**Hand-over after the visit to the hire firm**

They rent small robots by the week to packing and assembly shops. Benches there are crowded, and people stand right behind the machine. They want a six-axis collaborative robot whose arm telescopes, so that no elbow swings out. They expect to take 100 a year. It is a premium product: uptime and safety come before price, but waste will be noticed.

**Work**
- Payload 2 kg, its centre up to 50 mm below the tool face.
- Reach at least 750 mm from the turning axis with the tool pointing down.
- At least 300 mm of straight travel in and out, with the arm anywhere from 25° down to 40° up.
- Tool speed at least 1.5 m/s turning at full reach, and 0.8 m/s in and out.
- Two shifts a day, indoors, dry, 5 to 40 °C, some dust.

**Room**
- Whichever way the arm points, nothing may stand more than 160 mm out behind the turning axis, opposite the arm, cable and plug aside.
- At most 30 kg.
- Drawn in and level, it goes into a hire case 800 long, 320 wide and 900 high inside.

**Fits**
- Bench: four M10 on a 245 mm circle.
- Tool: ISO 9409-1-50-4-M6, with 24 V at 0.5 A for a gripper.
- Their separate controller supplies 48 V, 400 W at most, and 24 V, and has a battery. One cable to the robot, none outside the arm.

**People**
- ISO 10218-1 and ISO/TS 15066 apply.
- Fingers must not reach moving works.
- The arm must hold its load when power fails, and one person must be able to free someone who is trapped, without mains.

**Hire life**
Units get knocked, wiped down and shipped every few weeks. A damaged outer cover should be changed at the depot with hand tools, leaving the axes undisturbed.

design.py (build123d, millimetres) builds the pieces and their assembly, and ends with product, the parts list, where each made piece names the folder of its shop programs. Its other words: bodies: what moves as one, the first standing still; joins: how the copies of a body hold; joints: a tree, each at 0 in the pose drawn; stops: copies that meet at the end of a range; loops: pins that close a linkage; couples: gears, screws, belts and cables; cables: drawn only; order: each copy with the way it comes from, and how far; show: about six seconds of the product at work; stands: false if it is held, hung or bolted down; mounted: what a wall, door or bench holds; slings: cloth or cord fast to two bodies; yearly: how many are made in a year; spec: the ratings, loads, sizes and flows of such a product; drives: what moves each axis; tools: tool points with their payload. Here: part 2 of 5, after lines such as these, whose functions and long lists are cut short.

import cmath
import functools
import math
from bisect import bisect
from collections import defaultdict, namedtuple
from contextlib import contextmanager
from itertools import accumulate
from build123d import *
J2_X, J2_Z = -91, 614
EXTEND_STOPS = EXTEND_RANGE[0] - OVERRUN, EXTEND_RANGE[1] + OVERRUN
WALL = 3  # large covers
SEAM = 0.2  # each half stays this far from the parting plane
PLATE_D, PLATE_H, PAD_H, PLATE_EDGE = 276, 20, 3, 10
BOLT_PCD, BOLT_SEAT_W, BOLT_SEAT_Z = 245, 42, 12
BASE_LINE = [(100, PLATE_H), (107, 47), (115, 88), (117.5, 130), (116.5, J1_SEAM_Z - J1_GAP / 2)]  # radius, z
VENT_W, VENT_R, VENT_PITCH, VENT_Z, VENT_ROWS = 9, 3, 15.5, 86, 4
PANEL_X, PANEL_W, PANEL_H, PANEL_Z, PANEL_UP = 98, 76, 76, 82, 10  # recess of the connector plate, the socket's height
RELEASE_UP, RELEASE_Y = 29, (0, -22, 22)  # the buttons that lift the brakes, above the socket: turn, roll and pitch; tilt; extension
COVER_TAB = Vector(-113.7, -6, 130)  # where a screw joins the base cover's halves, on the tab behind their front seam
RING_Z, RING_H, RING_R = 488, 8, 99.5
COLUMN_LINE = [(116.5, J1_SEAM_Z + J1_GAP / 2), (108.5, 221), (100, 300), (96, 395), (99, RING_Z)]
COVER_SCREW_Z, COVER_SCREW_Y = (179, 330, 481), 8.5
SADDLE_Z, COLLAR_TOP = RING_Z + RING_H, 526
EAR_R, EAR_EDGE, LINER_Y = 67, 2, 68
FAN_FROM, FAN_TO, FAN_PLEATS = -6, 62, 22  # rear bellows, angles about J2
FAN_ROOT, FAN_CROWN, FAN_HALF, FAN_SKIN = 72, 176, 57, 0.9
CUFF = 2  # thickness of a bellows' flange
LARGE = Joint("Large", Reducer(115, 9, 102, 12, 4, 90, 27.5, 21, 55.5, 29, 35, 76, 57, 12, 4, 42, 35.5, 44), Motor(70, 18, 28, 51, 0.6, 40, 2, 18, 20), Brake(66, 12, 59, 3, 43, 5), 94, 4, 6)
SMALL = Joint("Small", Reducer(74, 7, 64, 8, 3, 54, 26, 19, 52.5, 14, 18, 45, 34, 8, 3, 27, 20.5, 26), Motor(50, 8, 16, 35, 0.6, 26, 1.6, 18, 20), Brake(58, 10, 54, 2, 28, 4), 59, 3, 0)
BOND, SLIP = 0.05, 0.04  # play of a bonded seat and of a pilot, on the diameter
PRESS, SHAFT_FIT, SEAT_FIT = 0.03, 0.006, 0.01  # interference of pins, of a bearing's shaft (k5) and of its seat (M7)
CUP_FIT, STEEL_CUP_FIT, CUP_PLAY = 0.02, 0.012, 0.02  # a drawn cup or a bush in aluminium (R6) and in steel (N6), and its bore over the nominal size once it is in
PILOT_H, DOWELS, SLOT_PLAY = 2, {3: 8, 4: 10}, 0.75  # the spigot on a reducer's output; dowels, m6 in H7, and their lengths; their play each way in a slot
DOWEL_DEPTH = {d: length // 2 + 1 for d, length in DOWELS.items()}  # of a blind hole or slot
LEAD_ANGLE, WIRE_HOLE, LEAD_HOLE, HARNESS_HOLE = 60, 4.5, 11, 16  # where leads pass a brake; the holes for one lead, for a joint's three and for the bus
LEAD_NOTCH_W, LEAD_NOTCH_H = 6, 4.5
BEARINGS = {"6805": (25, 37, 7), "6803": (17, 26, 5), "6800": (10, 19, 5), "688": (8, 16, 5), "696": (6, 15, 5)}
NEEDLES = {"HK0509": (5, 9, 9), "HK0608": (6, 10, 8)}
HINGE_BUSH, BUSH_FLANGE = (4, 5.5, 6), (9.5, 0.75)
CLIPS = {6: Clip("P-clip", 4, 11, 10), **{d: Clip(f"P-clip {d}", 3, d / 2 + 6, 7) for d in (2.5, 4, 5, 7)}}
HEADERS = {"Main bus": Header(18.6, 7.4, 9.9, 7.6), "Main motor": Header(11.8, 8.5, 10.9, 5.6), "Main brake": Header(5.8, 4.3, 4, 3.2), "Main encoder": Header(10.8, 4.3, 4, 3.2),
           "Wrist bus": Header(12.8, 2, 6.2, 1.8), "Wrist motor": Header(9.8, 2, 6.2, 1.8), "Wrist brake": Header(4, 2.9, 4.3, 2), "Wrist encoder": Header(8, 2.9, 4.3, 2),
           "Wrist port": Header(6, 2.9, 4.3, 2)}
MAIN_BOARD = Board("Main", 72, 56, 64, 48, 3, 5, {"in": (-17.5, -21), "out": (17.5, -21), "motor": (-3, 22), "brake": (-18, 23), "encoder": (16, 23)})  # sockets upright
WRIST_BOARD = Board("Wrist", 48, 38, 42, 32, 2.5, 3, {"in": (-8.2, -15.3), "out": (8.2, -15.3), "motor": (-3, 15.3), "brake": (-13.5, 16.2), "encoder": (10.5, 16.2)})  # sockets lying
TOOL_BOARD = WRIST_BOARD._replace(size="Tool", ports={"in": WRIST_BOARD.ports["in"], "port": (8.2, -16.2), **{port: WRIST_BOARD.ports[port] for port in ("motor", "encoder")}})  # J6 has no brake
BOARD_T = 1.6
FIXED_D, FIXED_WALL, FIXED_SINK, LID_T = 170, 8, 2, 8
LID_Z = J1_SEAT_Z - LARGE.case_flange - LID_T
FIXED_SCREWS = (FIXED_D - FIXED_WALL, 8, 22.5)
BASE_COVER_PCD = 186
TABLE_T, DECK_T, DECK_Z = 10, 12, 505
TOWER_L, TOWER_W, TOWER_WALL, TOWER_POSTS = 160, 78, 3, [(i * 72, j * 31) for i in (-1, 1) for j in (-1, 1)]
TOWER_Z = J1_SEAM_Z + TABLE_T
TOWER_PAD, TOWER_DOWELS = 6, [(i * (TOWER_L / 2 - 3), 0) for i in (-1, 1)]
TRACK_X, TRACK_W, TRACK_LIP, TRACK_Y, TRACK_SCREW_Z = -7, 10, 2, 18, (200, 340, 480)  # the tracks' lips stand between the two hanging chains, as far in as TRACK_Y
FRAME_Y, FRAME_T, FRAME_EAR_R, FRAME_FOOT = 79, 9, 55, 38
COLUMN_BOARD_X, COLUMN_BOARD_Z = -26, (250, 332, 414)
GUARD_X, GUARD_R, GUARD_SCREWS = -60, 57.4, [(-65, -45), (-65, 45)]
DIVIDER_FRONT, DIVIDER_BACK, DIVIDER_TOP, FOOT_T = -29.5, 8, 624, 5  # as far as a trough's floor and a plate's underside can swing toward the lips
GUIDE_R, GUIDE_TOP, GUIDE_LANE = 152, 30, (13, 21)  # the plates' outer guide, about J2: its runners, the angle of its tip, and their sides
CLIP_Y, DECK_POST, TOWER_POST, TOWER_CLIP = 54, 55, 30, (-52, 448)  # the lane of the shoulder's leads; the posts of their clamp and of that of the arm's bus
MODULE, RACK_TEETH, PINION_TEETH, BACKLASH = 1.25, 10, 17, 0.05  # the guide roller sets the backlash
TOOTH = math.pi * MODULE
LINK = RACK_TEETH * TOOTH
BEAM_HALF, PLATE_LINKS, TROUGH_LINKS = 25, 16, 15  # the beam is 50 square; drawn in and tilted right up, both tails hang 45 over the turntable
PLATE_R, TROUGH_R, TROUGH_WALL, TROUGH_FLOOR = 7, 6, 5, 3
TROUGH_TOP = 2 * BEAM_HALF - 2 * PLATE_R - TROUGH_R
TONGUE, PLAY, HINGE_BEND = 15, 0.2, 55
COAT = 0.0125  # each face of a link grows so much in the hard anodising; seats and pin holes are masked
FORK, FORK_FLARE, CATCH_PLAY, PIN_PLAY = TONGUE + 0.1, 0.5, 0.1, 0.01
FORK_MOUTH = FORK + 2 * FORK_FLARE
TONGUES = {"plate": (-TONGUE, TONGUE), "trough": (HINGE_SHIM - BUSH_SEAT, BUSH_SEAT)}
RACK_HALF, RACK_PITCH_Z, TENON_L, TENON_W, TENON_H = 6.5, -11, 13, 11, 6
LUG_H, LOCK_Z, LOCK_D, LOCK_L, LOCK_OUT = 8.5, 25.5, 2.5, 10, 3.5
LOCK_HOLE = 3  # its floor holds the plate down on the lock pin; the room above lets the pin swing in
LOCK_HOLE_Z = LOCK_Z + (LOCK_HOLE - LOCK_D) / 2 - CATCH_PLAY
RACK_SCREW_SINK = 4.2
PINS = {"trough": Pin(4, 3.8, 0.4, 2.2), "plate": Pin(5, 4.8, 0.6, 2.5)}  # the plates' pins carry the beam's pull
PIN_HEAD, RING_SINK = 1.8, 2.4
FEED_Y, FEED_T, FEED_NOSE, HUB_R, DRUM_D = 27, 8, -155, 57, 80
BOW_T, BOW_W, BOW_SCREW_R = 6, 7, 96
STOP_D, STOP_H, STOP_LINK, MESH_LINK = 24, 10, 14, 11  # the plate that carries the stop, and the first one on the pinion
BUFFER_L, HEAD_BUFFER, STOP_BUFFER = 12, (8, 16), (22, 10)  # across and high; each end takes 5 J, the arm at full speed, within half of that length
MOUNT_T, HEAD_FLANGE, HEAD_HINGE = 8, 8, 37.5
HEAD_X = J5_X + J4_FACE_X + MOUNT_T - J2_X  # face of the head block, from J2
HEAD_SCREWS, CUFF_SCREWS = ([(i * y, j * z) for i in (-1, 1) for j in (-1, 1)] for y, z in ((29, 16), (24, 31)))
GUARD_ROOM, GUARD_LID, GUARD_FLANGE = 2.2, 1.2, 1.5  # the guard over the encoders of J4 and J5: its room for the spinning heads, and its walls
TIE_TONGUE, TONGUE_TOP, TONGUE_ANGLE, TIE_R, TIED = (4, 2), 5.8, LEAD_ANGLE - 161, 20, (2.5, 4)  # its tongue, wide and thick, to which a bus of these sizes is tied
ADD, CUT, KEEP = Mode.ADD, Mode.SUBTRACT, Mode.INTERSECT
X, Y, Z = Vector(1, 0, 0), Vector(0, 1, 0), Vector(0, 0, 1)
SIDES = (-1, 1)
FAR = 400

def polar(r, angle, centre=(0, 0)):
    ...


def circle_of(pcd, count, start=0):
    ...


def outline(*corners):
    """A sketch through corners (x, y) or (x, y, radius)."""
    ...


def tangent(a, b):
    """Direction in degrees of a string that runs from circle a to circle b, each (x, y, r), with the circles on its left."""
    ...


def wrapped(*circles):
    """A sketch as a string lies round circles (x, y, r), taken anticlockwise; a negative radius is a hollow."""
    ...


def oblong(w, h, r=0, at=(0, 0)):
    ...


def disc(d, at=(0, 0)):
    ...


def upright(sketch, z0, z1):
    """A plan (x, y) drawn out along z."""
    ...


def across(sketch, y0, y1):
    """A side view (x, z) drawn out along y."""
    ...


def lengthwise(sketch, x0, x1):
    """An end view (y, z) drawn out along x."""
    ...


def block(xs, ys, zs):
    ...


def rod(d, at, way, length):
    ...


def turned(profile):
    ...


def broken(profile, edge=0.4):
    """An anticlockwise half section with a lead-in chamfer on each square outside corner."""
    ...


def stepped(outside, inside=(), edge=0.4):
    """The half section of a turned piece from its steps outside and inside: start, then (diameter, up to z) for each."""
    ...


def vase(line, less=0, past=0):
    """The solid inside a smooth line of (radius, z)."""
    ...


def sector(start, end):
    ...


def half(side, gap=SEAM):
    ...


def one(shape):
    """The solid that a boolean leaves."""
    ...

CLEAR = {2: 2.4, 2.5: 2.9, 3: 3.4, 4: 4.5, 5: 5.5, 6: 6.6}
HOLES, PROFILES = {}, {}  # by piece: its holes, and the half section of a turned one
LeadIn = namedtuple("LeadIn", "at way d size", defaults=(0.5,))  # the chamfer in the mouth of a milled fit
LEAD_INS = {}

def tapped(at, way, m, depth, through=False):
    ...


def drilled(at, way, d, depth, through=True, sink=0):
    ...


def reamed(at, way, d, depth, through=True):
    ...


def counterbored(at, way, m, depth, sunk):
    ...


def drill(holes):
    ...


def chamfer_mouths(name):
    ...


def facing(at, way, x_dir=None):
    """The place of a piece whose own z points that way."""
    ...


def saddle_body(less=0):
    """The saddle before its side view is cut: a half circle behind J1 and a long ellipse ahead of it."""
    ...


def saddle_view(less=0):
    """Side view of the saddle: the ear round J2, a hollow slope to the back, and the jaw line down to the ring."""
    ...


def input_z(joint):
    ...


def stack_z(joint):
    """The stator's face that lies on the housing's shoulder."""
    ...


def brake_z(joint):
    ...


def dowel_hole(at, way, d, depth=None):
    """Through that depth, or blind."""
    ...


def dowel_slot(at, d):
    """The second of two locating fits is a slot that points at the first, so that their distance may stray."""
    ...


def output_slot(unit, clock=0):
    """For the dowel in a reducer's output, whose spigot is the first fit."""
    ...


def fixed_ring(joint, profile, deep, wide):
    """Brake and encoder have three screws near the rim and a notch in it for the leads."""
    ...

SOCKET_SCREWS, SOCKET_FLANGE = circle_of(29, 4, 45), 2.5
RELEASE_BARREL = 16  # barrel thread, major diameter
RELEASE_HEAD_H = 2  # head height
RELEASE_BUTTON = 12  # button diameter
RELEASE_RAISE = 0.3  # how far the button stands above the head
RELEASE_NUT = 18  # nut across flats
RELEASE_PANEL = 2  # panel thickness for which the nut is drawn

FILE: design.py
def make_release_button():
    with BuildPart() as button:
        with Locations((0, 0, RELEASE_HEAD_H - 2.5)):
            Cylinder(RELEASE_BUTTON / 2, 2.5 + RELEASE_RAISE, align=(Align.CENTER, Align.CENTER, Align.MIN))
        fillet(button.edges().sort_by(Axis.Z)[-1], 0.25)
    return button.part


def make_release_nut():
    with BuildPart() as nut:
        with BuildSketch(Plane.XY.offset(-RELEASE_PANEL)):
            RegularPolygon(RELEASE_NUT / 2, 6, major_radius=False)
            Circle(RELEASE_BARREL / 2 + 0.04, mode=Mode.SUBTRACT)
        extrude(amount=-3)
    return nut.part


TOOL_SOCKET_D, TOOL_SOCKET_AT, TOOL_SOCKET_Z, TOOL_SOCKET_WALL = 8, (-98, 44), -25, 3  # M8, sunk in the yoke's underside


def make_tool_socket():
    with BuildPart() as socket:  # its flange lies under z = 0
        add(turned(stepped((-2, (11, 0), (TOOL_SOCKET_D, 7), (6, 11)), (-2, (6, 3), (0, 11)), 0.3)))
    return socket.part


# ================================================================ the joints' own pieces, about the reducer's seat
def motor_bores(joint):
    """From the brake's face up to the reducer's seat."""
    unit, motor = joint.reducer, joint.motor
    web = [(motor.bore + 6, brake_z(joint) + joint.web)] * bool(joint.web)
    return [*web, (motor.od - 2 * motor.rim + 2, stack_z(joint)), (motor.od + BOND, -unit.depth - 1), (unit.body, 0)]


def housing_holes(joint, flange):
    unit, brake, z = joint.reducer, joint.brake, brake_z(joint)
    holes = [drilled((*p, 0), -Z, CLEAR[unit.m], flange) for p in circle_of(unit.pcd, unit.screws)]
    holes += [tapped((*p, z), Z, brake.m, joint.web or 7, bool(joint.web)) for p in circle_of(brake.pcd, 3)]
    return holes + [drilled((*polar(brake.pcd / 2, LEAD_ANGLE), z), Z, 7.5, joint.web)] * bool(joint.web)


SHAFT_BORE, SHAFT_SEAT, SHAFT_SLOT = {"Large": 27, "Small": 12.5}, 3.2, 6  # the heads of the shaft's own screws lie in open slots, under the brake disc


def spigot_l(joint):
    """The spigot of a rotor shaft centres the brake disc and the encoder's ring."""
    return joint.brake.height + joint.brake.encoder - 0.5


def shaft_screws(joint):
    return circle_of(joint.reducer.in_pcd, 3, 60)


for joint in (LARGE, SMALL):
    unit, top, end = joint.reducer, input_z(joint), brake_z(joint)
    waist = [(joint.motor.od + 6, -unit.depth - 4)] * bool(joint.web)
    PROFILES[f"{joint.size} motor housing"] = stepped((end, *waist, (joint.case_d - SLIP, -joint.case_flange), (unit.od, 0)), (end, *motor_bores(joint)))
    HOLES[f"{joint.size} motor housing"] = housing_holes(joint, joint.case_flange)
    tip = end - spigot_l(joint)
    PROFILES[f"{joint.size} rotor shaft"] = stepped((tip, (unit.bore - SLIP / 2, end), (joint.motor.bore - 0.03, top - 2), (unit.in_d + 4, top + 3)),
                                                    (tip, (SHAFT_BORE[joint.size], top), (unit.in_d + SLIP / 2, top + 3)), 0.3)
    HOLES[f"{joint.size} rotor shaft"] = [drilled((*p, top), -Z, 3.2, top - end - SHAFT_SEAT) for p in shaft_screws(joint)]
    HOLES[f"{joint.size} rotor shaft"] += [tapped((*p, end), Z, 3, 9 if joint is LARGE else 7) for p in circle_of(unit.in_pcd, 3)]

TUBE_D, TUBE_BORE = {"J1": 25.5, "J4": 11.5}, {"J1": 23, "J4": 9.5}
for axis, joint, seat, out in (("J1", LARGE, TABLE_T, 6), ("J4", SMALL, MOUNT_T, GUARD_ROOM - 0.3)):  # J1's runs on past the spinning heads, J4's ends under its guard
    d, end, face = TUBE_D[axis], brake_z(joint) - joint.brake.height - joint.brake.encoder - out, joint.reducer.out_z
    r, bore, top = d / 2, TUBE_BORE[axis] / 2, face + seat + 1.5
    PROFILES[f"{axis} cable tube"] = broken([(r - BOND / 2, end), (r - BOND / 2, face + seat), (r + 1.25, face + seat), (r + 1.25, top), (bore, top), (bore, end)], 0.3)

J2_SEAT_Y = LARGE.reducer.out_z - FRAME_Y
DRUM_END, DRUM_FLANGE, DRUM_SCREWS = J2_SEAT_Y - FEED_Y - 2, -J2_SEAT_Y - FEED_Y - FEED_T, circle_of(DRUM_D - 6, 8, 22.5)
PROFILES["Drum"] = stepped((DRUM_END, (DRUM_D - SLIP, J2_SEAT_Y + FEED_Y), (LARGE.case_d - SLIP, -DRUM_FLANGE), (2 * HUB_R, 0)), (DRUM_END, (LARGE.brake.od + 2, brake_z(LARGE)), *motor_bores(LARGE)))
HOLES["Drum"] = housing_holes(LARGE, DRUM_FLANGE) + [tapped((*p, DRUM_END), Z, 3, 8) for p in DRUM_SCREWS]
STUB_Y, STUB_LEAD_HOLE = FEED_Y + FEED_T, (*polar(27.5, -LEAD_ANGLE), 4)
PROFILES["Drum stub"] = stepped((-2, (LARGE.brake.od + 2 - SLIP, 0), (DRUM_D, 4), (29, FRAME_Y - STUB_Y), (25 + SHAFT_FIT, FRAME_Y - STUB_Y + 7)), (-2, (18, FRAME_Y - STUB_Y + 7)))
HOLES["Drum stub"] = [drilled((*p, 4), -Z, CLEAR[3], 4) for p in DRUM_SCREWS] + [drilled(STUB_LEAD_HOLE, -Z, LEAD_HOLE, 6)]


def turned_piece(name):
    """A turned piece: its half section revolved, then its holes."""
    with BuildPart() as piece:
        with BuildSketch(Plane.XZ):
            Polygon(*PROFILES[name], align=None)
        revolve(axis=Axis.Z)
        if name in HOLES:
            drill(HOLES[name])
    return piece.part


def make_large_motor_housing():
    return turned_piece("Large motor housing")


def lead_notch(angle, face, way):
    """In the end of a housing: the motor's lead turns in to the windings here."""
    return Rot(0, 0, angle) * block((0, FAR), (-LEAD_NOTCH_W / 2, LEAD_NOTCH_W / 2), (face, face + way * LEAD_NOTCH_H))


def make_small_motor_housing():
    with BuildPart() as housing:
        add(turned_piece("Small motor housing"))
        add(lead_notch(LEAD_ANGLE, brake_z(SMALL), 1), mode=CUT)
    return housing.part


def rotor_shaft(joint):
    with BuildPart() as shaft:
        add(turned_piece(f"{joint.size} rotor shaft"))
        with BuildSketch(Plane.XY.offset(brake_z(joint))), PolarLocations(joint.reducer.in_pcd / 2 + SHAFT_SLOT / 2, 3, 60):
            SlotCenterToCenter(SHAFT_SLOT, SHAFT_SLOT)
        extrude(amount=SHAFT_SEAT, mode=CUT)
    return shaft.part


def make_large_rotor_shaft():
    return rotor_shaft(LARGE)


def make_small_rotor_shaft():
    return rotor_shaft(SMALL)


def make_encoder_guard():
    """It hangs below z = 0, on the reader's screws, and keeps the bus from all that spins. The bus comes through its bell mouth or over it, and is tied to its tongue."""
    b, (wide, t) = SMALL.brake, TIE_TONGUE
    r, mouth, lid = b.hub / 2 + 1, TUBE_BORE["J4"] / 2, -GUARD_ROOM - GUARD_LID
    side = outline((r - 2, lid), (r + 1, lid), (r + 1, t - TONGUE_TOP), (TIE_R + 6, t - TONGUE_TOP), (TIE_R + 6, -TONGUE_TOP, 0.8), (r - 2, -TONGUE_TOP, 1))
    with BuildPart() as guard:
        fixed_ring(SMALL, [(mouth, -GUARD_ROOM), (mouth, lid, 1.1), (r + GUARD_LID, lid, 1), (r + GUARD_LID, -GUARD_FLANGE), (b.od / 2, -GUARD_FLANGE), (b.od / 2, 0), (r, 0), (r, -GUARD_ROOM)], 10, 12)
        add(Rot(0, 0, TONGUE_ANGLE) * across(side, -wide / 2, wide / 2))
    return guard.part


def make_j1_cable_tube():
    return turned_piece("J1 cable tube")


def make_j4_cable_tube():
    return turned_piece("J4 cable tube")


def make_drum():
    return turned_piece("Drum")


def make_drum_stub():
    return turned_piece("Drum stub")


def board_spots(board):
    return [(i * board.pitch_x / 2, j * board.pitch_y / 2) for i in SIDES for j in SIDES]


def board_holes(board, place, depth, through=False):
    """The tapped holes under a board whose spacers stand on that plane."""
    return [tapped(place.from_local_coords(p), -place.z_dir, board.m, depth, through) for p in board_spots(board)]


def bare_board(board):
    with BuildPart() as laminate:
        with BuildSketch():
            RectangleRounded(board.length, board.width, 2)
            with Locations(*board_spots(board)):
                Circle(board.m / 2 + 0.1, mode=CUT)
            if board is MAIN_BOARD:
                with Locations(Vector(board.ports["motor"]) - Y * 0.55), GridLocations(3.96, 0, 3, 1):  # pins of the motor socket
                    Circle(0.85, mode=CUT)
        extrude(amount=BOARD_T)
    return laminate.part


def header_room(header, less=0):
    """The section of a socket's pocket with its key way, or with less that of the plug."""
    wall = min(0.8, 0.15 * header.t)
    key = oblong(header.w / 5 - 2 * less, header.t / 2, 0, (header.w / 8, header.t / 4))
    return (oblong(header.w - 2 * (wall + less), header.t - 2 * (wall + less)) + key).face()


def make_header(header):
    with BuildPart() as socket:
        Box(header.w, header.t, header.length, align=(Align.CENTER, Align.CENTER, Align.MIN))
        add(upright(header_room(header), 0.4 * header.length, header.length), mode=CUT)
    return socket.part


def make_header_plug(header):
    with BuildPart() as plug:
        add(upright(header_room(header, 0.03), 0.4 * header.length, header.length))
        add(upright(oblong(0.9 * header.w, 0.9 * header.t, 0.3), header.length, header.length + header.out))
    return plug.part


def header_of(board, port):
    """A socket's kind, and its place on the board with z toward the plug."""
    kind, (x, y) = f"{'Main' if board is MAIN_BOARD else 'Wrist'} {'bus' if port in ('in', 'out') else port}", board.ports[port]
    header, side = HEADERS[kind], math.copysign(1, y)
    return kind, Pos(x, y, BOARD_T) if board is MAIN_BOARD else facing((x, y - side * header.length / 2, BOARD_T + header.t / 2), Y * side, X * -side)


def make_main_driver():
    return bare_board(MAIN_BOARD)


def make_wrist_driver():
    return bare_board(WRIST_BOARD)


def make_tool_driver():
    return bare_board(TOOL_BOARD)


# ================================================================ base and column: about J1, z from the floor
FIXED_SPOTS, BASE_COVER_SPOTS = circle_of(*FIXED_SCREWS), circle_of(BASE_COVER_PCD, 4, 45)
BASE_POCKET_D, BASE_POCKET_Z, BASE_SCREW_Z, FIXED_Z = 150, 11, 9, PLATE_H - FIXED_SINK
BUS_CLIP, EARTH_AT = (35, -CLIPS[6].screw), (25, -30)
HOLES["Base plate"] = [
    *(drilled((*p, BOLT_SEAT_Z), -Z, 11, BOLT_SEAT_Z) for p in circle_of(BOLT_PCD, 4, 45)),  # M10 to the bench
    *(h for p in FIXED_SPOTS for h in counterbored((*p, PAD_H), Z, 4, PLATE_H - FIXED_SINK - PAD_H, BASE_SCREW_Z - PAD_H)),
    *(h for p in BASE_COVER_SPOTS for h in counterbored((*p, PAD_H), Z, 3, PLATE_H - PAD_H, BASE_SCREW_Z - PAD_H + 3)),
    *(tapped((*p, FIXED_Z), -Z, 4, FIXED_Z - BASE_POCKET_Z, True) for p in (BUS_CLIP, EARTH_AT))]


def make_base_plate():
    r = PLATE_D / 2
    with BuildPart() as plate:
        add(turned([(0, 0), (r, 0), (r, PLATE_H, PLATE_EDGE), (0, PLATE_H)]))
        add(rod(2 * FAR, (0, 0, 0), Z, PAD_H).cut(*[Rot(0, 0, a) * upright(oblong(50, 54, 6, (r - 10, 0)), -1, 9) for a in range(45, 360, 90)]), mode=CUT)  # it stands on four pads
        add([Rot(0, 0, a) * upright(oblong(60, BOLT_SEAT_W, 14, (BOLT_PCD / 2 + 17, 0)), BOLT_SEAT_Z, PLATE_H) for a in range(45, 360, 90)], mode=CUT)
        add([rod(FIXED_D, (0, 0, PLATE_H), -Z, FIXED_SINK), rod(BASE_POCKET_D, (0, 0, 0), Z, BASE_POCKET_Z)], mode=CUT)
        drill(HOLES["Base plate"])
    return plate.part


PROFILES["Fixed frame"] = stepped((FIXED_Z, (FIXED_D - 0.1, LID_Z)), (FIXED_Z, (FIXED_D - 2 * FIXED_WALL + 2, FIXED_Z + 2), (FIXED_D - 2 * FIXED_WALL, LID_Z)))
HOLES["Fixed frame"] = [tapped((*p, z), way, 4, 10) for p in FIXED_SPOTS for z, way in ((FIXED_Z, Z), (LID_Z, -Z))]
FIXED_WINDOW_D, FIXED_WINDOW_Z = 48, 76
HOLES["Fixed frame"] += [drilled((*polar(FIXED_D / 2, a), FIXED_WINDOW_Z), -Vector(*polar(1, a)), FIXED_WINDOW_D, 2 * FIXED_WALL) for a in range(0, 360, 45)]
HOLES["Fixed frame"] += [drilled((FIXED_D / 2, y, PANEL_Z + RELEASE_UP), -X, RELEASE_BARREL, 2 * FIXED_WALL) for y in RELEASE_Y]
PROFILES["Frame lid"] = stepped((-2, (FIXED_D - 2 * FIXED_WALL - 0.1, 0), (FIXED_D, LID_T)), (-2, (LARGE.case_d, LID_T - 2), (LARGE.case_d + 2, LID_T)))
HOLES["Frame lid"] = [drilled((*p, LID_T), -Z, CLEAR[4], LID_T) for p in FIXED_SPOTS] + [tapped((*p, LID_T), -Z, 4, LID_T + 2, True) for p in circle_of(LARGE.reducer.pcd, LARGE.reducer.screws)]


def make_fixed_frame():
    return turned_piece("Fixed frame")


def make_frame_lid():
    return turned_piece("Frame lid")


PANEL_T, PANEL_SCREWS = 3, [(i * (PANEL_W / 2 - 6), PANEL_UP + j * (PANEL_H / 2 - 6)) for i in SIDES for j in SIDES]
PILOT = 2.3  # for a tapping screw of 2.9
INSERT_D, INSERT_L = 4, 3
HOLES["Connector plate"] = [tapped((*p, PANEL_T), -Z, 3, PANEL_T, True) for p in SOCKET_SCREWS]


def make_connector_plate():
    with BuildPart() as plate:
        with BuildSketch():
            add(oblong(PANEL_W - 1, PANEL_H - 1, 5, (0, PANEL_UP)))
            add([disc(20), *(disc(RELEASE_BARREL + 0.2, (y, RELEASE_UP)) for y in RELEASE_Y)], mode=CUT)
            with Locations(*PANEL_SCREWS):
                Circle(CLEAR[3] / 2, mode=CUT)
        extrude(amount=PANEL_T)
        drill(HOLES["Connector plate"])
    return plate.part


COVER_FLANGE_D = FIXED_D + 6


def base_cover_room():
    """The hollow above the bottom flange, less the bosses on that and the back of the connector's recess."""
    back = upright(oblong(40, PANEL_W + 2 * WALL, 0, (PANEL_X - WALL + 20, 0)), PANEL_Z + PANEL_UP - PANEL_H / 2 - WALL, PANEL_Z + PANEL_UP + PANEL_H / 2 + WALL)
    bosses = [rod(7, (*p, PLATE_H), Z, 12) for p in BASE_COVER_SPOTS]
    return one(vase(BASE_LINE, WALL, 1).cut(block((-FAR, FAR), (-FAR, FAR), (0, PLATE_H + WALL)), back, *bosses))


def panel_recess():
    return one(lengthwise(oblong(PANEL_W, PANEL_H, 5.5, (0, PANEL_Z + PANEL_UP)), PANEL_X, FAR).fuse(
        lengthwise(wrapped(*((y, PANEL_Z + RELEASE_UP, 11) for y in RELEASE_Y[1:])), PANEL_X - 2 * WALL, PANEL_X),  # open at the seam, so that the halves part round the leads
        *(rod(d, (PANEL_X, y, PANEL_Z + z), -X, 2 * WALL) for d, spots in ((22, [(0, 0)]), (7, SOCKET_SCREWS), (INSERT_D, PANEL_SCREWS)) for y, z in spots)))


def base_vents():
    grid = [(k - (VENT_ROWS - 1) / 2) * VENT_PITCH for k in range(VENT_ROWS)]
    return [across(oblong(VENT_W, VENT_W, VENT_R, (x, VENT_Z + z)), -FAR / 2, FAR / 2) for x in grid for z in grid]  # the same grid on the far side


def base_cover_bores():
    return [rod(COVER_FLANGE_D, (0, 0, PLATE_H), Z, WALL), *(rod(PILOT, (*p, PLATE_H), Z, 12) for p in BASE_COVER_SPOTS)]


def base_cover_half(side):
    add(vase(BASE_LINE))
    add(base_cover_room(), mode=CUT)
    add([panel_recess(), *base_vents(), *base_cover_bores()], mode=CUT)
    add(half(side), mode=KEEP)


def make_far_base_cover():
    """Its tab reaches behind the near half's front edge."""
    x, high = COVER_TAB.X, (COVER_TAB.Z - 6, COVER_TAB.Z + 6)
    with BuildPart() as cover:
        base_cover_half(1)
        add([block((x, x + 4), (-10, 10), high), block((x - 2.3, x + 4), (2, 10), high)])
        add(rod(INSERT_D, COVER_TAB, X, 4), mode=CUT)
    return cover.part


def make_near_base_cover():
    """A pad inside its front edge lies on the far half's tab."""
    x, high = COVER_TAB.X, (COVER_TAB.Z - 6, COVER_TAB.Z + 6)
    with BuildPart() as cover:
        base_cover_half(-1)
        add(block((x - 2.3, x), (-10, -2), high))
        add([rod(CLEAR[3], COVER_TAB, -X, 6), rod(DIMPLE_D, COVER_TAB - X * 2, -X, 6)], mode=CUT)
    return cover.part


HOLES["Turntable"] = [h for p in circle_of(LARGE.reducer.out_pcd, LARGE.reducer.out_screws) for h in counterbored((*p, TABLE_T), -Z, 4, TABLE_T, 5)]
HOLES["Turntable"] += [drilled((*p, TABLE_T), -Z, CLEAR[6], TABLE_T) for p in TOWER_POSTS]
J1_CLOCK, J4_CLOCK, J5_CLOCK = 180 - LEAD_ANGLE, 202.5, 22.5  # how the drives are turned on their axes
HOLES["Turntable"] += [dowel_hole((*TOWER_DOWELS[1], TABLE_T), -Z, 3, TABLE_T)]
LEAD_INS["Turntable"] = [LeadIn((0, 0, 0), Z, LARGE.reducer.pilot), LeadIn((0, 0, TABLE_T), -Z, TUBE_D["J1"])]


def make_turntable():
    with BuildPart() as table:
        add(upright(oblong(TOWER_L + 2, TOWER_W + 2, 10), 0, TABLE_T))
        add([rod(TUBE_D["J1"], (0, 0, 0), Z, TABLE_T), rod(LARGE.reducer.pilot, (0, 0, 0), Z, PILOT_H + 0.5)], mode=CUT)
        add([upright(oblong(26, 44, 6, (s * 55, 0)), 0, TABLE_T) for s in SIDES], mode=CUT)
        add(upright(dowel_slot(TOWER_DOWELS[0], 3), TABLE_T - DOWEL_DEPTH[3], TABLE_T), mode=CUT)
        add(upright(output_slot(LARGE.reducer, J1_CLOCK), 0, DOWEL_DEPTH[4]), mode=CUT)
        drill(HOLES["Turntable"])
        chamfer_mouths("Turntable")
    return table.part


COLUMN_BOARDS = [Plane((COLUMN_BOARD_X, TOWER_W / 2, z), x_dir=-X, z_dir=Y) for z in COLUMN_BOARD_Z]
TOWER_CLIP_SCREW = (TOWER_CLIP[0] + CLIPS[4].screw, TOWER_W / 2, TOWER_CLIP[1])
J1_BUSH, ARM_BUSH = (7, 291), (-54, 464)  # x and z in the far wall: J1's cables pass behind the track, the arm's bus hangs in front of the troughs
HOLES["Turning frame"] = [
    *(tapped((*p, z), way, 6, 14) for p in TOWER_POSTS for z, way in ((TOWER_Z, Z), (DECK_Z, -Z))),
    *(tapped((i * TOWER_L / 2, j * COVER_SCREW_Y, z), X * -i, 3, TOWER_PAD, True) for i in SIDES for j in SIDES for z in COVER_SCREW_Z),
    *(tapped((0, s * TOWER_W / 2, COVER_SCREW_Z[-1]), Y * -s, 3, TOWER_PAD, True) for s in SIDES),
    *(drilled((TRACK_X, s * TOWER_W / 2, z), Y * -s, CLEAR[3], TOWER_PAD) for s in SIDES for z in TRACK_SCREW_Z),
    *(dowel_hole((*p, z), way, 3) for p in TOWER_DOWELS for z, way in ((TOWER_Z, Z), (DECK_Z, -Z))),
    *(h._replace(depth=TOWER_PAD if abs(h.at.X) < 10 else TOWER_WALL) for place in COLUMN_BOARDS for h in board_holes(MAIN_BOARD, place, 0, True)),
    tapped(TOWER_CLIP_SCREW, -Y, 3, TOWER_WALL, True), *(drilled((x, TOWER_W / 2, z), -Y, HARNESS_HOLE, TOWER_PAD) for x, z in (J1_BUSH, ARM_BUSH))]


def tower_room():
    """The hollow of the turning frame: a post in each corner, a pad in the middle of each wall."""
    a, b, (px, py), pad = TOWER_L / 2 - TOWER_WALL, TOWER_W / 2 - TOWER_WALL, TOWER_POSTS[-1], TOWER_PAD - TOWER_WALL
    quarter = [(a - pad, 13, 1), (a, 16, 1), (a, py - 6.5, 2), (px - 6.5, py - 6.5, 6), (px - 6.5, b, 2), (13, b, 1), (10, b - pad, 1)]
    upper = quarter + [(-x, y, r) for x, y, r in quarter[::-1]]
    return outline(*upper, *[(-x, -y, r) for x, y, r in upper])


def make_turning_frame():
    with BuildPart() as tower:
        add(upright(oblong(TOWER_L, TOWER_W, 8), TOWER_Z, DECK_Z))
        add(upright(tower_room(), TOWER_Z, DECK_Z), mode=CUT)
        drill(HOLES["Turning frame"])
    return tower.part


TRACK_BACK, TRACK_FOOT, TRACK_MID = TOWER_W / 2 - TOWER_PAD, 6, TRACK_SCREW_Z[1]
TRACK_HALF = DECK_Z - 1 - TRACK_MID
HOLES["Trough track"] = [tapped((0, TRACK_BACK, z - TRACK_MID), -Y, 3, TRACK_FOOT, True) for z in TRACK_SCREW_Z]


def track_section():
    a, face = TRACK_W / 2, TRACK_BACK - TRACK_FOOT
    return outline((-a, TRACK_BACK, 0.5), (-a, face, 1), (a - TRACK_LIP, face, 0.5), (a - TRACK_LIP, TRACK_Y, 0.8), (a, TRACK_Y, 0.8), (a, TRACK_BACK, 0.5))


def make_trough_track():
    """About its middle screw; the near one is the same piece upside down."""
    with BuildPart() as bar:
        add(upright(track_section(), -TRACK_HALF, TRACK_HALF))
        drill(HOLES["Trough track"])
    return bar.part


FOOT_SCREWS, DECK_BACK = [(x, s * (FRAME_Y + FRAME_T / 2)) for x in (-28, 0, 28) for s in SIDES], TOWER_L / 2 + 2
HOLES["Deck"] = [h for p in TOWER_POSTS for h in counterbored((*p, DECK_T), -Z, 6, DECK_T, 6)] + [drilled((*p, DECK_T), -Z, CLEAR[5], DECK_T) for p in FOOT_SCREWS]
FOOT_DOWELS, LUG_WAY = [(x, y) for x in (-14, 14) for _, y in FOOT_SCREWS[:2]], TOWER_L / 2 - TOWER_PAD
HOLES["Deck"] += [tapped((DECK_BACK, s * COVER_SCREW_Y, DECK_T / 2), -X, 3, DECK_BACK - LUG_WAY, True) for s in SIDES] + [drilled((*p, DECK_T), -Z, CLEAR[3], DECK_T) for p in GUARD_SCREWS]
LIP_X = TRACK_X + (TRACK_W - TRACK_LIP) / 2
DIVIDER_SCREWS, GUIDE_SCREWS, DECK_CLIP_X = [(LIP_X, s * 43) for s in SIDES], [(75, s * 21) for s in SIDES], -44
HOLES["Deck"] += [tapped((*p, DECK_T), -Z, 3, 8) for p in (*DIVIDER_SCREWS, *GUIDE_SCREWS, (DECK_CLIP_X, CLIP_Y + CLIPS[7].screw))]
HOLES["Deck"] += [dowel_hole((*p, DECK_T), -Z, d, DECK_T) for spots, d in ((TOWER_DOWELS[1:], 3), (FOOT_DOWELS[:2], 4)) for p in spots]


def make_deck():
    px, py = TOWER_POSTS[-1]
    upper = [(px, py, DECK_BACK - px), (29, FRAME_Y + FRAME_T - 7, 8), (-29, FRAME_Y + FRAME_T - 7, 8), (-px, py, DECK_BACK - px)]
    with BuildPart() as deck:
        add(upright(wrapped(*upper, *[(-x, -y, r) for x, y, r in upper]), 0, DECK_T))
        way = [(LUG_WAY, 16, 3), (64, 16, 3), (64, TOWER_W / 2 - 1.5, 6), (-59, TOWER_W / 2 - 1.5, 6)]  # of the chains and the stop lug
        add(upright(outline(*way, *[(x, -y, r) for x, y, r in way[::-1]]), 0, DECK_T), mode=CUT)
        add([upright(oblong(64, 22, 10, (0, s * 59)), 0, DECK_T) for s in SIDES], mode=CUT)  # for the cables
        add(upright(dowel_slot(TOWER_DOWELS[0], 3), 0, DOWEL_DEPTH[3]), mode=CUT)
        add([upright(dowel_slot(p, 4), DECK_T - DOWEL_DEPTH[4], DECK_T) for p in FOOT_DOWELS[2:]], mode=CUT)
        drill(HOLES["Deck"])
    return deck.part


def bow_place(upper):
    """A bow's plane, about J2: x runs out along its ray, z away from the bellows."""
    ray = Vector(*polar(1, FAN_TO if upper else FAN_FROM))
    out, away = Vector(ray.X, 0, ray.Y), Vector(-ray.Y, 0, ray.X) * (1 if upper else -1)
    return Plane(away * CUFF, x_dir=out, z_dir=away)


UPPER_BOW_SCREW, LOWER_BOW_SCREW = (bow_place(upper).from_local_coords((BOW_SCREW_R, 0, BOW_T / 2)) for upper in (True, False))
FOOT_Z, PEG_D, PEGS = DECK_Z + DECK_T - J2_Z, 6, [polar(44, 190), (100, -68)]
FRAME_BACK = (FRAME_FOOT - J2_X - 12, -12, 12)
FRAME_SLOPE = tangent(FRAME_BACK, (0, 0, FRAME_EAR_R)) - 90  # the way that the straight edge behind the ear faces
LINER_LUGS = [Rot(0, 0, 100), Rot(0, 0, FRAME_SLOPE) * Pos(0, -60)]  # on the ear, and on that edge
SADDLE_LUGS, SADDLE_LUG_W, SADDLE_LUG_H = (25, 95), 10, 10  # each saddle is screwed down on that edge so far behind the ear, through its liner's deck
SADDLE_UP = Vector(polar(1, FRAME_SLOPE)[0], 0, polar(1, FRAME_SLOPE)[1])
SADDLE_SEATS = [SADDLE_UP * FRAME_EAR_R + Y.cross(SADDLE_UP) * behind for behind in SADDLE_LUGS]
LUG_SCREWS = [tuple((lug * Pos(FRAME_EAR_R - 5.5, 0)).position)[:2] for lug in LINER_LUGS]
for name, s in (("Drive frame", -1), ("Bearing frame", 1)):  # about J2; the inner face lies on y = 0
    HOLES[name] = [tapped((x - J2_X, s * FRAME_T / 2, FOOT_Z), Z, 5, 14) for x, y in FOOT_SCREWS if y > 0]
    HOLES[name] += [dowel_hole((x - J2_X, s * FRAME_T / 2, FOOT_Z), Z, 4) for x, y in FOOT_DOWELS if y > 0]
    HOLES[name] += [drilled((x, s * FRAME_T, z), Y * -s, d, FRAME_T) for x, z, d in ((LOWER_BOW_SCREW.X, LOWER_BOW_SCREW.Z, CLEAR[3]), *((*p, PEG_D) for p in PEGS))]
    HOLES[name] += [tapped((x, s * FRAME_T, z), Y * -s, 3, FRAME_T, True) for x, z in LUG_SCREWS]
    HOLES[name] += [tapped(p + Y * (s * FRAME_T / 2), -SADDLE_UP, 3, 7) for p in SADDLE_SEATS]
HOLES["Drive frame"] += [h for x, z in circle_of(LARGE.reducer.out_pcd, LARGE.reducer.out_screws) for h in counterbored((x, -FRAME_T, z), Y, 4, FRAME_T, 4)]
LEAD_INS["Drive frame"], LEAD_INS["Bearing frame"] = [LeadIn((0, 0, 0), -Y, LARGE.reducer.pilot)], [LeadIn((0, 0, 0), Y, BEARINGS["6805"][1] - SEAT_FIT)]


def frame_view(more=0):
    front, back = -FRAME_FOOT - J2_X, FRAME_FOOT - J2_X
    return wrapped((0, 0, FRAME_EAR_R + more), (front, FOOT_Z, more), (back, FOOT_Z, more), (*FRAME_BACK[:2], FRAME_BACK[2] + more))


def side_frame(side, bore):
    add(across(frame_view(), 0, side * FRAME_T))
    add([rod(bore, (0, 0, 0), Y * side, FRAME_T), across(wrapped((68, -26, 13), (72, -60, 13), (104, -42, 11)), 0, side * FRAME_T)], mode=CUT)


def make_drive_frame():
    with BuildPart() as frame:
        side_frame(-1, LARGE.reducer.pilot)
        add(across(output_slot(LARGE.reducer), -FRAME_T, 0), mode=CUT)
        drill(HOLES["Drive frame"])
        chamfer_mouths("Drive frame")
    return frame.part


def make_bearing_frame():
    bore, d, width = BEARINGS["6805"]
    with BuildPart() as frame:
        side_frame(1, d - 4)
        add(rod(d - SEAT_FIT, (0, 0, 0), Y, width), mode=CUT)
        drill(HOLES["Bearing frame"])
        chamfer_mouths("Bearing frame")
    return frame.part


BOSS_D, DIMPLE_D = 10, 6.6
STANDOFF_AF, SHELL_HOLE, SHELL_DIMPLE = 5.5, 3.6, 6.8  # ISO 273, coarse; each countersunk head lies in a dimple, under the sloping skin
Fixing = namedtuple("Fixing", "at way start pad head length")  # from J1: the frame's face, the standoff's end and the screw's head; the screw's length
SEAM_FIXINGS = [Fixing(Vector(0, COVER_SCREW_Y, z), X, TOWER_L // 2, *rest) for z, rest in zip(COVER_SCREW_Z, ((105, 113, 14), (92, 97, 10), (92, 97.5, 10)))]
SIDE_FIXING = Fixing(Vector(0, 0, COVER_SCREW_Z[-1]), Y, TOWER_W // 2, 89, 98, 14)

SHELL_FIXINGS = [*SEAM_FIXINGS, SIDE_FIXING, *(fixing._replace(way=-X) for fixing in SEAM_FIXINGS)]
HOLES["Column shell"] = [hole for f in SHELL_FIXINGS for hole in (
    drilled(f.at + f.way * (f.head + WALL), -f.way, SHELL_DIMPLE, WALL, False), drilled(f.at + f.way * f.head, -f.way, SHELL_HOLE, 2 * WALL, sink=SHELL_DIMPLE))]
STRIP_W, STRIP_T, PAD_W, RING_BOND = 28, 2, 12, 0.1  # the last is the glue line under the green ring


def make_column_shell():
    """The +y half, vacuum formed from sheet; the other is the same piece turned round."""
    with BuildPart() as shell:
        add(one(vase(COLUMN_LINE) & block((-FAR, FAR), (SEAM, FAR), (0, RING_Z - RING_BOND))))
        add(vase(COLUMN_LINE, WALL, 1), mode=CUT)
        drill(HOLES["Column shell"])
    return shell.part


def make_seam_strip():
    """Bonded behind one edge of a shell, it lines up the other shell's edge; its flats lie on the standoffs of both"""
    face, back = (Rot(0, 0, 180) * vase(COLUMN_LINE, WALL + less) for less in (BOND, STRIP_T))
    wide, flats = (-STRIP_W / 2, STRIP_W / 2), [(f.pad, (f.at.Z - PAD_W / 2, f.at.Z + PAD_W / 2)) for f in SEAM_FIXINGS]
    with BuildPart() as strip:
        add(one(block((0, FAR), wide, (COVER_SCREW_Z[0] - PAD_W / 2, COVER_SCREW_Z[-1] + PAD_W / 2)) & face))
        add(back.cut(*(block((pad, FAR), wide, heights) for pad, heights in flats)), mode=CUT)
        add([block((0, pad), wide, heights) for pad, heights in flats], mode=CUT)
        add([rod(CLEAR[3], (0, s * COVER_SCREW_Y, z), X, FAR) for s in SIDES for z in COVER_SCREW_Z], mode=CUT)
    return strip.part


def make_standoff(length):
    with BuildPart() as standoff:
        with BuildSketch():
            RegularPolygon(STANDOFF_AF / 2, 6, major_radius=False)
        extrude(amount=length)
        add(rod(3, (0, 0, 0), -Z, 6))
        add(rod(3, (0, 0, length), -Z, 7), mode=CUT)
    return standoff.part


def make_trim_ring():
    """Half of the green ring; its lip steadies the saddle, and its tab lies between the shell and the side standoff."""
    r, z = RING_R - WALL, SIDE_FIXING.at.Z - RING_Z
    with BuildPart() as ring:
        add(turned([(r - 2.4, 0), (RING_R, 0), (RING_R, RING_H), (r - 0.4, RING_H), (r - 0.4, RING_H + 4), (r - 2.4, RING_H + 4)]))
        add(half(1), mode=KEEP)
        add(one(block((-PAD_W / 2, PAD_W / 2), (SIDE_FIXING.pad, FAR), (z - PAD_W / 2, 2)) & Pos(0, 0, -RING_Z) * vase(COLUMN_LINE, WALL + BOND, 2)))
        add(rod(CLEAR[3], (0, 0, z), Y, FAR), mode=CUT)
    return ring.part


COLLAR_LINE = [(RING_R + 0.1, SADDLE_Z), (100.5, 511), (101.5, COLLAR_TOP)]
SADDLE_SEAT, LINER_WALL = 96, 2.4


def saddle_seats(side=1):
    """Where a saddle's lugs lie on the side frame."""
    return [facing(p + Vector(J2_X, side * (FRAME_Y + FRAME_T / 2), J2_Z), SADDLE_UP, Y.cross(SADDLE_UP)) for p in SADDLE_SEATS]


@functools.cache
def make_far_saddle():
    """The +y half of the white saddle."""
    room = saddle_body(WALL) & across(saddle_view(WALL), -FAR, FAR).fuse(block((-FAR, FAR), (-FAR, FAR), (COLLAR_TOP, 3 * FAR))).clean()
    screw = Vector(0, COVER_SCREW_Y, DECK_Z + DECK_T / 2)
    with BuildPart() as saddle:
        add(one(saddle_body() & across(saddle_view(), SEAM, FAR)))
        skin = saddle.faces().filter_by(GeomType.BSPLINE).sort_by(SortBy.AREA)[-1]
        fillet([edge for edge in skin.edges() if edge.center().Y > 10 and edge.center().Z > SADDLE_Z + 5], EAR_EDGE)
        add(one(vase(COLLAR_LINE) & half(1)))
        add(one(room), mode=CUT)
        add(vase(COLLAR_LINE, WALL, 1), mode=CUT)
        add(rod(BOSS_D, screw + X * DECK_BACK, X, SADDLE_SEAT + 3 - DECK_BACK))  # screw beside the rear seam
        add([rod(CLEAR[3], screw, X, FAR), rod(DIMPLE_D, screw + X * SADDLE_SEAT, X, FAR)], mode=CUT)
        posts = [(p, d, y) for p in PEGS for d, y in ((PEG_D - 0.3, FRAME_Y + 2), (9, FRAME_Y + FRAME_T))]
        add([one(rod(d, (J2_X + x, y, J2_Z + z), Y, 30) & saddle_body(1)) for (x, z), d, y in posts])  # on the side frame
        for seat in saddle_seats():  # lugs on the side frame's edge
            add(one(block((-SADDLE_LUG_W / 2, SADDLE_LUG_W / 2), (-FRAME_T / 2, 30), (0, SADDLE_LUG_H)).moved(seat) & saddle_body(1)))
            add(rod(CLEAR[3], seat.position, SADDLE_UP, SADDLE_LUG_H), mode=CUT)
    return saddle.part


def make_near_saddle():
    return mirror(make_far_saddle(), Plane.XZ)


LINER_FOOT, LINER_SKIRT = COLLAR_TOP + 0.3, 590


@functools.cache
def make_far_liner():
    """The dark inner side of the +y ear, with the deck round the rear bellows and the sill under the chin. It slides off over the side frame."""
    lobe = wrapped((J2_X, J2_Z, EAR_R - 1), (-113, LINER_FOOT + 24, 24), (-20, LINER_FOOT, 0), (-20, LINER_SKIRT, 0))
    slot = lambda more: upright(wrapped((-FAR, LINER_Y + more, 0), (-FAR, -LINER_Y - more, 0), (4, 20 - LINER_Y, 20 + more), (28, 0, 62 + more), (4, LINER_Y - 20, 20 + more)), 0, 3 * FAR)
    view = across(saddle_view(0.5), SEAM, FAR).cut(block((-FAR, FAR), (0, FAR), (0, LINER_SKIRT))).fuse(across(lobe, SEAM, FAR)).clean()
    with BuildPart() as liner:
        add(one(saddle_body(WALL + 0.3) & one(view)))
        add([slot(0), across(saddle_view(0.5 + LINER_WALL), 0, FAR).cut(slot(LINER_WALL)), across(Pos(J2_X, J2_Z) * frame_view(1), 0, FAR)], mode=CUT)
        add(one(upright(disc(2 * COLLAR_LINE[-1][0] - 3), LINER_FOOT, LINER_FOOT + LINER_WALL) & block((-FAR, GUARD_X - LINER_WALL - 0.5), (SEAM, LINER_Y + 1), (0, 3 * FAR))))
        for lug in LINER_LUGS:  # they reach round the side frame's edge
            for near, y in ((FRAME_EAR_R + 1, LINER_Y + 1), (FRAME_EAR_R - 10, FRAME_Y + FRAME_T)):
                add(across(Pos(J2_X, J2_Z) * lug * outline((near, -6), (EAR_R - 2, -6), (EAR_R - 2, 6), (near, 6)), y, FRAME_Y + FRAME_T + LINER_WALL))
        add([rod(CLEAR[3], (J2_X + x, FRAME_Y, J2_Z + z), Y, 20) for x, z in LUG_SCREWS], mode=CUT)
        add([rod(DIMPLE_D, seat.position, SADDLE_UP, 3 * SADDLE_LUG_H) for seat in saddle_seats()], mode=CUT)  # for the heads of the saddle's screws
    return liner.part


def make_near_liner():
    return mirror(make_far_liner(), Plane.XZ)


def make_chain_guard():
    """A wall behind the gap under the chin keeps fingers from the chains; its two aprons, round drum and stub, keep them from the belt"""
    deck, top, face = DECK_Z + DECK_T, J2_Z - 53, (GUARD_X - LINER_WALL, GUARD_X)
    apron = lambda start: Pos(J2_X, J2_Z) * ((disc(2 * GUARD_R) - disc(2 * (GUARD_R - LINER_WALL))) & sector(start, 302)).face()
    with BuildPart() as guard:
        add(block(face, (1 - LINER_Y, LINER_Y - 1), (deck, top)))
        add(block(face, (2 - FRAME_Y, FRAME_Y - 2), (top - 18, top)))  # wings reach through the liners to the side frames
        for start, *lane in ((170, 1.5 - FEED_Y, FEED_Y - 1.5), (170, FEED_Y + FEED_T + 5, LINER_Y - 1), (258, LINER_Y - 1, FRAME_Y - 2)):
            add([across(apron(start), *lane), block(face, lane, (top - 2, J2_Z - 47.5))])
        add([rod(8, (*p, deck), Z, 8.5) for p in GUARD_SCREWS])
        add([rod(PILOT, (*p, deck), Z, 8.5) for p in GUARD_SCREWS], mode=CUT)
    return guard.part


def make_chain_divider():
    """It stands over the tracks' lips. Its finger keeps the troughs in front of them and its two ramps keep the plates behind, so that no wall or lug can land on a lip"""
    low, deck, ridge, side = DECK_Z + 0.3, DECK_Z + DECK_T, DECK_Z + 24, TOWER_W / 2 - 2
    finger = outline((DIVIDER_FRONT, low), (LIP_X + 2, low), (LIP_X + 2, DIVIDER_TOP - 60, 40), (DIVIDER_FRONT + 12, DIVIDER_TOP, 1.5), (DIVIDER_FRONT, DIVIDER_TOP - 30, 40))
    window = outline((DIVIDER_FRONT + 6, low + 8, 3), (LIP_X - 5, low + 8, 3), (LIP_X - 5, DIVIDER_TOP - 55, 3), (DIVIDER_FRONT + 6, DIVIDER_TOP - 40, 3))
    gable = outline((LIP_X - 2, low), (LIP_X + 2, low), (LIP_X + 2, ridge - 8), (LIP_X, ridge, 0.5), (LIP_X - 2, ridge - 8))
    ramp = outline((LIP_X - 4, low), (DIVIDER_BACK, low), (DIVIDER_BACK, low + 6, 10), (LIP_X - 4, ridge + 3, 0.6))
    with BuildPart() as divider:
        add([across((finger - window).face(), -6, 6), across(gable, -side, side)])
        for s, (x, y) in zip(SIDES, DIVIDER_SCREWS):
            add([across(ramp, s * 9, s * (TRACK_Y - 0.5)), block((x - 10, x + 10), (s * (side - 5), s * side), (low, deck + FOOT_T))])
            add(block((x - 10, x + 10), (s * side, y + s * 4.5), (deck, deck + FOOT_T)))
        add([rod(CLEAR[3], (*p, deck), Z, FOOT_T) for p in DIVIDER_SCREWS], mode=CUT)
    return divider.part


def make_chain_guide():
    """A horn behind the plates catches their tail when it is flung off the rails, and leads it through the deck; the stop lug runs in its channel"""
    (inner, outer), deck, x, spring = GUIDE_LANE, DECK_Z + DECK_T, J2_X + GUIDE_R, FAN_CROWN - FAN_HALF
    section = (disc(2 * (GUIDE_R + 14 - spring), (spring, 0)) & oblong(FAR, 2 * outer, 0, (GUIDE_R + FAR / 2, 0))) - oblong(2 * STOP_H, 2 * inner, 0, (GUIDE_R, 0))
    place, back = Pos(J2_X, 0, J2_Z), DECK_BACK - 1
    tip = Pos(J2_X, J2_Z) * outline(*(polar(GUIDE_R + r, GUIDE_TOP + a) for r, a in ((-1, -10), (8, 0.5), (-5, 2))))
    with BuildPart() as guide:
        add(place * Solid.revolve(section.face(), GUIDE_TOP, Axis((0, 0, 0), -Y)))
        add(Solid.extrude(place * section.face(), Z * (deck - J2_Z)))
        add(across(outline((x + STOP_H + 1, deck), (back, deck), (back, deck + 40), (x + STOP_H + 1, deck + 80)), -inner, inner))
        add(block((x + 4, back), (-outer - 4, outer + 4), (deck, deck + FOOT_T)).cut(block((x, x + STOP_H), (-inner, inner), (deck, J2_Z))))
        add([across(tip, -outer, outer), *(rod(CLEAR[3], (*p, deck), Z, FOOT_T) for p in GUIDE_SCREWS)], mode=CUT)
    return guide.part


# ================================================================ chains
def d_shape(pin, less=0, at=(0, 0)):
    """A hinge pin's head and its recess."""
    flat, wide = at[0] - 0.3 * pin.d, 0.375 * pin.d
    return wrapped((at[0] + 0.3, at[1], pin.d / 2 + 1.2 - less), (flat, at[1] + wide, 1.6 - less), (flat, at[1] - wide, 1.6 - less))


def fork(pin, at, r, z0, z1, corner=2.6):
    """Opens the trailing end of a link for the next one's tongue, with a flared mouth, and sinks the pin's head and ring."""
    x = at[0]
    side = [(x - r - corner, FORK, corner), (x + r - 3 * FORK_FLARE, FORK), (x + r + 3 * FORK_FLARE, FORK_MOUTH), (x + 3 * r, FORK_MOUTH)]
    add(upright(outline(*[(u, -v, *rest) for u, v, *rest in side], *side[::-1]), z0, z1), mode=CUT)
    add([across(d_shape(pin, 0, at), -BEAM_HALF, PIN_HEAD - BEAM_HALF), rod(2 * pin.d + 1, (x, BEAM_HALF, at[1]), -Y, RING_SINK)], mode=CUT)


def pin_hole(pin, at):
    return reamed((at[0], PIN_HEAD - BEAM_HALF, at[1]), Y, pin.d, 2 * BEAM_HALF - PIN_HEAD - RING_SINK)


def catch_line(play=0, deeper=0, top=TROUGH_TOP):
    """The catch between a plate's lug and a trough's wall, in the trough: its slope, rounded off above, clears the lug as the wall swings about its hinge."""
    run = 1.1
    low, toe = TROUGH_TOP - LUG_H, LINK - 8.3 - play * math.hypot(1, run)
    return [(LINK - CATCH_PLAY, low - deeper), (toe + deeper * run, low - deeper, 2.6), (toe - (top - low) * run, top, 12)]


def tongue_hole(chain, d):
    """A drawn cup is pressed to depth by a stepped mandrel, since it must not bear on a shoulder; a bush stops on its flange."""
    near, far = TONGUES[chain]
    return reamed((0, near, 0), Y, d - CUP_FIT, far - near)


def link_lead_ins(holes, tongue=()):
    """The mouth of each reamed hole, and the other end of the one in the tongue."""
    return [LeadIn(h.at, h.way, h.d, 0.3) for h in holes if h.kind == "reamed"] + [LeadIn(h.at + h.way * h.depth, -h.way, h.d, 0.3) for h in tongue]


def lock_hole(x, y, z):
    """z: the height of the trough's hinge."""
    return reamed((x, y, z + LOCK_HOLE_Z), -X, LOCK_HOLE, LOCK_OUT + 1, False)


LOCK_Y = [s * (BEAM_HALF - TROUGH_WALL / 2) for s in SIDES]
HOLES["Plate link"] = [tongue_hole("plate", NEEDLES["HK0509"][1]), pin_hole(PINS["plate"], (LINK, 0)),
                       *counterbored((LINK / 2, 0, PLATE_R), -Z, 4, 2 * PLATE_R - TENON_H - 0.1, RACK_SCREW_SINK), *(lock_hole(LINK / 2 - CATCH_PLAY, y, -TROUGH_TOP - PLATE_R) for y in LOCK_Y)]
LEAD_INS["Plate link"] = link_lead_ins(HOLES["Plate link"], HOLES["Plate link"][:1])


def plate_lug():
    end, toe, top = [(x - LINK / 2, z - TROUGH_TOP - PLATE_R) for x, z, *_ in catch_line()]
    return outline((top[0], 0), top, (*toe, 2.6), (*end, 0.5), (end[0], 0))


def plate_section():
    """Side view: the plate with the lug under it."""
    return (wrapped((0, 0, PLATE_R), (LINK, 0, PLATE_R)) + plate_lug()).face()


def make_plate_link():
    with BuildPart() as link:
        add(across(plate_section(), -BEAM_HALF, BEAM_HALF))
        add(block((0, LINK), (TROUGH_WALL - BEAM_HALF, BEAM_HALF - TROUGH_WALL), (-BEAM_HALF, -PLATE_R)), mode=CUT)
        add([block((-PLATE_R, PLATE_R + PLAY), (s * TONGUE, s * BEAM_HALF), (-BEAM_HALF, BEAM_HALF)) for s in SIDES], mode=CUT)
        fork(PINS["plate"], (LINK, 0), PLATE_R, -PLATE_R, PLATE_R)
        add(upright(oblong(TENON_L + BOND + 2 * COAT, TENON_W + BOND + 2 * COAT, 2.5, (LINK / 2, 0)), -PLATE_R, TENON_H + 0.1 - PLATE_R), mode=CUT)  # the rack's tenon is bonded in
        add(upright(oblong(24, RACK_HALF + 1, 2.5, (0, -RACK_HALF / 2)), -PLATE_R, -3.2), mode=CUT)  # the last rack's end swings in here
        drill(HOLES["Plate link"])
        chamfer_mouths("Plate link")
    return link.part


HOLES["Rack"] = [tapped((LINK / 2, 0, TENON_H - PLATE_R), -Z, 4, 5.4)]


def rack_blank():
    """Each end is half as wide, so that neighbours pass each other where the chain bends."""
    notch, lane = 3 * TOOTH, 0.3
    lower = [(PLAY, RACK_HALF), (PLAY, lane), (notch, lane, 2.2), (notch, -RACK_HALF)]
    with BuildPart() as blank:
        add(upright(outline(*lower, *[(LINK - x, -y, *r) for x, y, *r in lower]), RACK_PITCH_Z - MODULE, -PLATE_R))
        add(upright(oblong(TENON_L, TENON_W, 2.5, (LINK / 2, 0)), -PLATE_R, TENON_H - PLATE_R))
        drill(HOLES["Rack"])
    return blank.part


def make_rack():
    width = lambda depth: TOOTH / 4 - depth * math.tan(math.radians(20))
    gap = [(s * width(depth), RACK_PITCH_Z + depth) for s, depth in ((-1, -MODULE), (1, -MODULE), (1, 1.25 * MODULE), (-1, 1.25 * MODULE))]
    with BuildPart() as rack:
        add(rack_blank())
        add([across(outline(*[(x + k * TOOTH, z) for x, z in gap]), -RACK_HALF, RACK_HALF) for k in range(RACK_TEETH + 1)], mode=CUT)
    return rack.part


HOLES["Trough link"] = [tongue_hole("trough", HINGE_BUSH[1]), pin_hole(PINS["trough"], (LINK, 0)), *(reamed((0, y, LOCK_Z), X, LOCK_D - 0.02, LOCK_L - LOCK_OUT + 1, False) for y in LOCK_Y)]
LEAD_INS["Trough link"] = link_lead_ins(HOLES["Trough link"], HOLES["Trough link"][:1])


def trough_wall(low=0):
    top = TROUGH_TOP - 2 * COAT
    return outline((0, low), (LINK - CATCH_PLAY, low), *catch_line(CATCH_PLAY, PLAY, top), (0, top))


def trough_section():
    """Side view; the walls butt end to end."""
    return (wrapped((0, 0, TROUGH_R), (LINK, 0, TROUGH_R)) + trough_wall()).face()


def make_trough_link():
    r, inner = TROUGH_R, BEAM_HALF - TROUGH_WALL
    with BuildPart() as link:
        add(across(trough_section(), -BEAM_HALF, BEAM_HALF))
        add(block((0, LINK), (-inner, inner), (r, TROUGH_TOP)), mode=CUT)
        add([across(wrapped((0, 0, r + PLAY), (-9, r + PLAY, 0), (-9, -9, 0), (r + PLAY, -9, 0)), y, s * BEAM_HALF) for s, y in zip(SIDES, TONGUES["trough"])], mode=CUT)
        fork(PINS["trough"], (LINK, 0), r, -r, r, 4.1)
        add(upright(oblong(LINK - 2 * r - 9, 2 * inner, 4.1, (LINK / 2 - 2, 0)), TROUGH_FLOOR - r, r), mode=CUT)
        drill(HOLES["Trough link"])
        chamfer_mouths("Trough link")
    return link.part


RING_AT, PIN_END = 2 * BEAM_HALF - RING_SINK + 0.05, 2 * BEAM_HALF - 0.3
for chain, pin in PINS.items():
    head, r, groove, ring_end = pin.d / 2 + 1.6, (pin.d - PIN_PLAY) / 2, pin.groove / 2, RING_AT + pin.ring + 0.1
    PROFILES[f"{chain.capitalize()} hinge pin"] = [(0, 0), (head, 0), (head, PIN_HEAD), (r, PIN_HEAD), (r, RING_AT), (groove, RING_AT), (groove, ring_end), (r, ring_end),
                                                   (r, PIN_END - 0.4), (r - 0.4, PIN_END), (0, PIN_END)]


def hinge_pin(chain):
    with BuildPart() as pin:
        add(turned(PROFILES[f"{chain.capitalize()} hinge pin"]))
        add(upright(disc(12) - d_shape(PINS[chain], 0.06), 0, PIN_HEAD), mode=CUT)
    return pin.part


def make_plate_hinge_pin():
    return hinge_pin("plate")


def make_trough_hinge_pin():
    return hinge_pin("trough")


HEAD_TROUGH, HEAD_PLATE = (HEAD_HINGE, TROUGH_R - BEAM_HALF), (HEAD_HINGE + LINK / 2, BEAM_HALF - PLATE_R)
HEAD_EAR = FEED_NOSE - BUFFER_L + EXTEND_STOPS[0] - HEAD_X  # these carry the buffers that meet the feed plates
HEAD_HALF, HEAD_DOWELS = 33, [(s * 28, 0) for s in SIDES]
HOLES["Head block"] = [pin_hole(PINS["trough"], HEAD_TROUGH), pin_hole(PINS["plate"], HEAD_PLATE), drilled((0, 0, -2), X, 22, HEAD_FLANGE), *(drilled((0, y, z), X, CLEAR[4], HEAD_FLANGE) for y, z in HEAD_SCREWS)]
HEAD_BUTT, HEAD_ROOF, HEAD_CLIP, HEAD_POST = HEAD_HINGE - CATCH_PLAY, BEAM_HALF - 2 * PLATE_R, (20, 3.5), 14
HOLES["Head block"] += [lock_hole(HEAD_BUTT, y, HEAD_TROUGH[1]) for y in LOCK_Y]
LEAD_INS["Head block"] = link_lead_ins(HOLES["Head block"])
HOLES["Head block"] += [tapped((*HEAD_CLIP, HEAD_ROOF), Z, 3, 8), *(dowel_hole((0, *p), X, 3) for p in HEAD_DOWELS)]
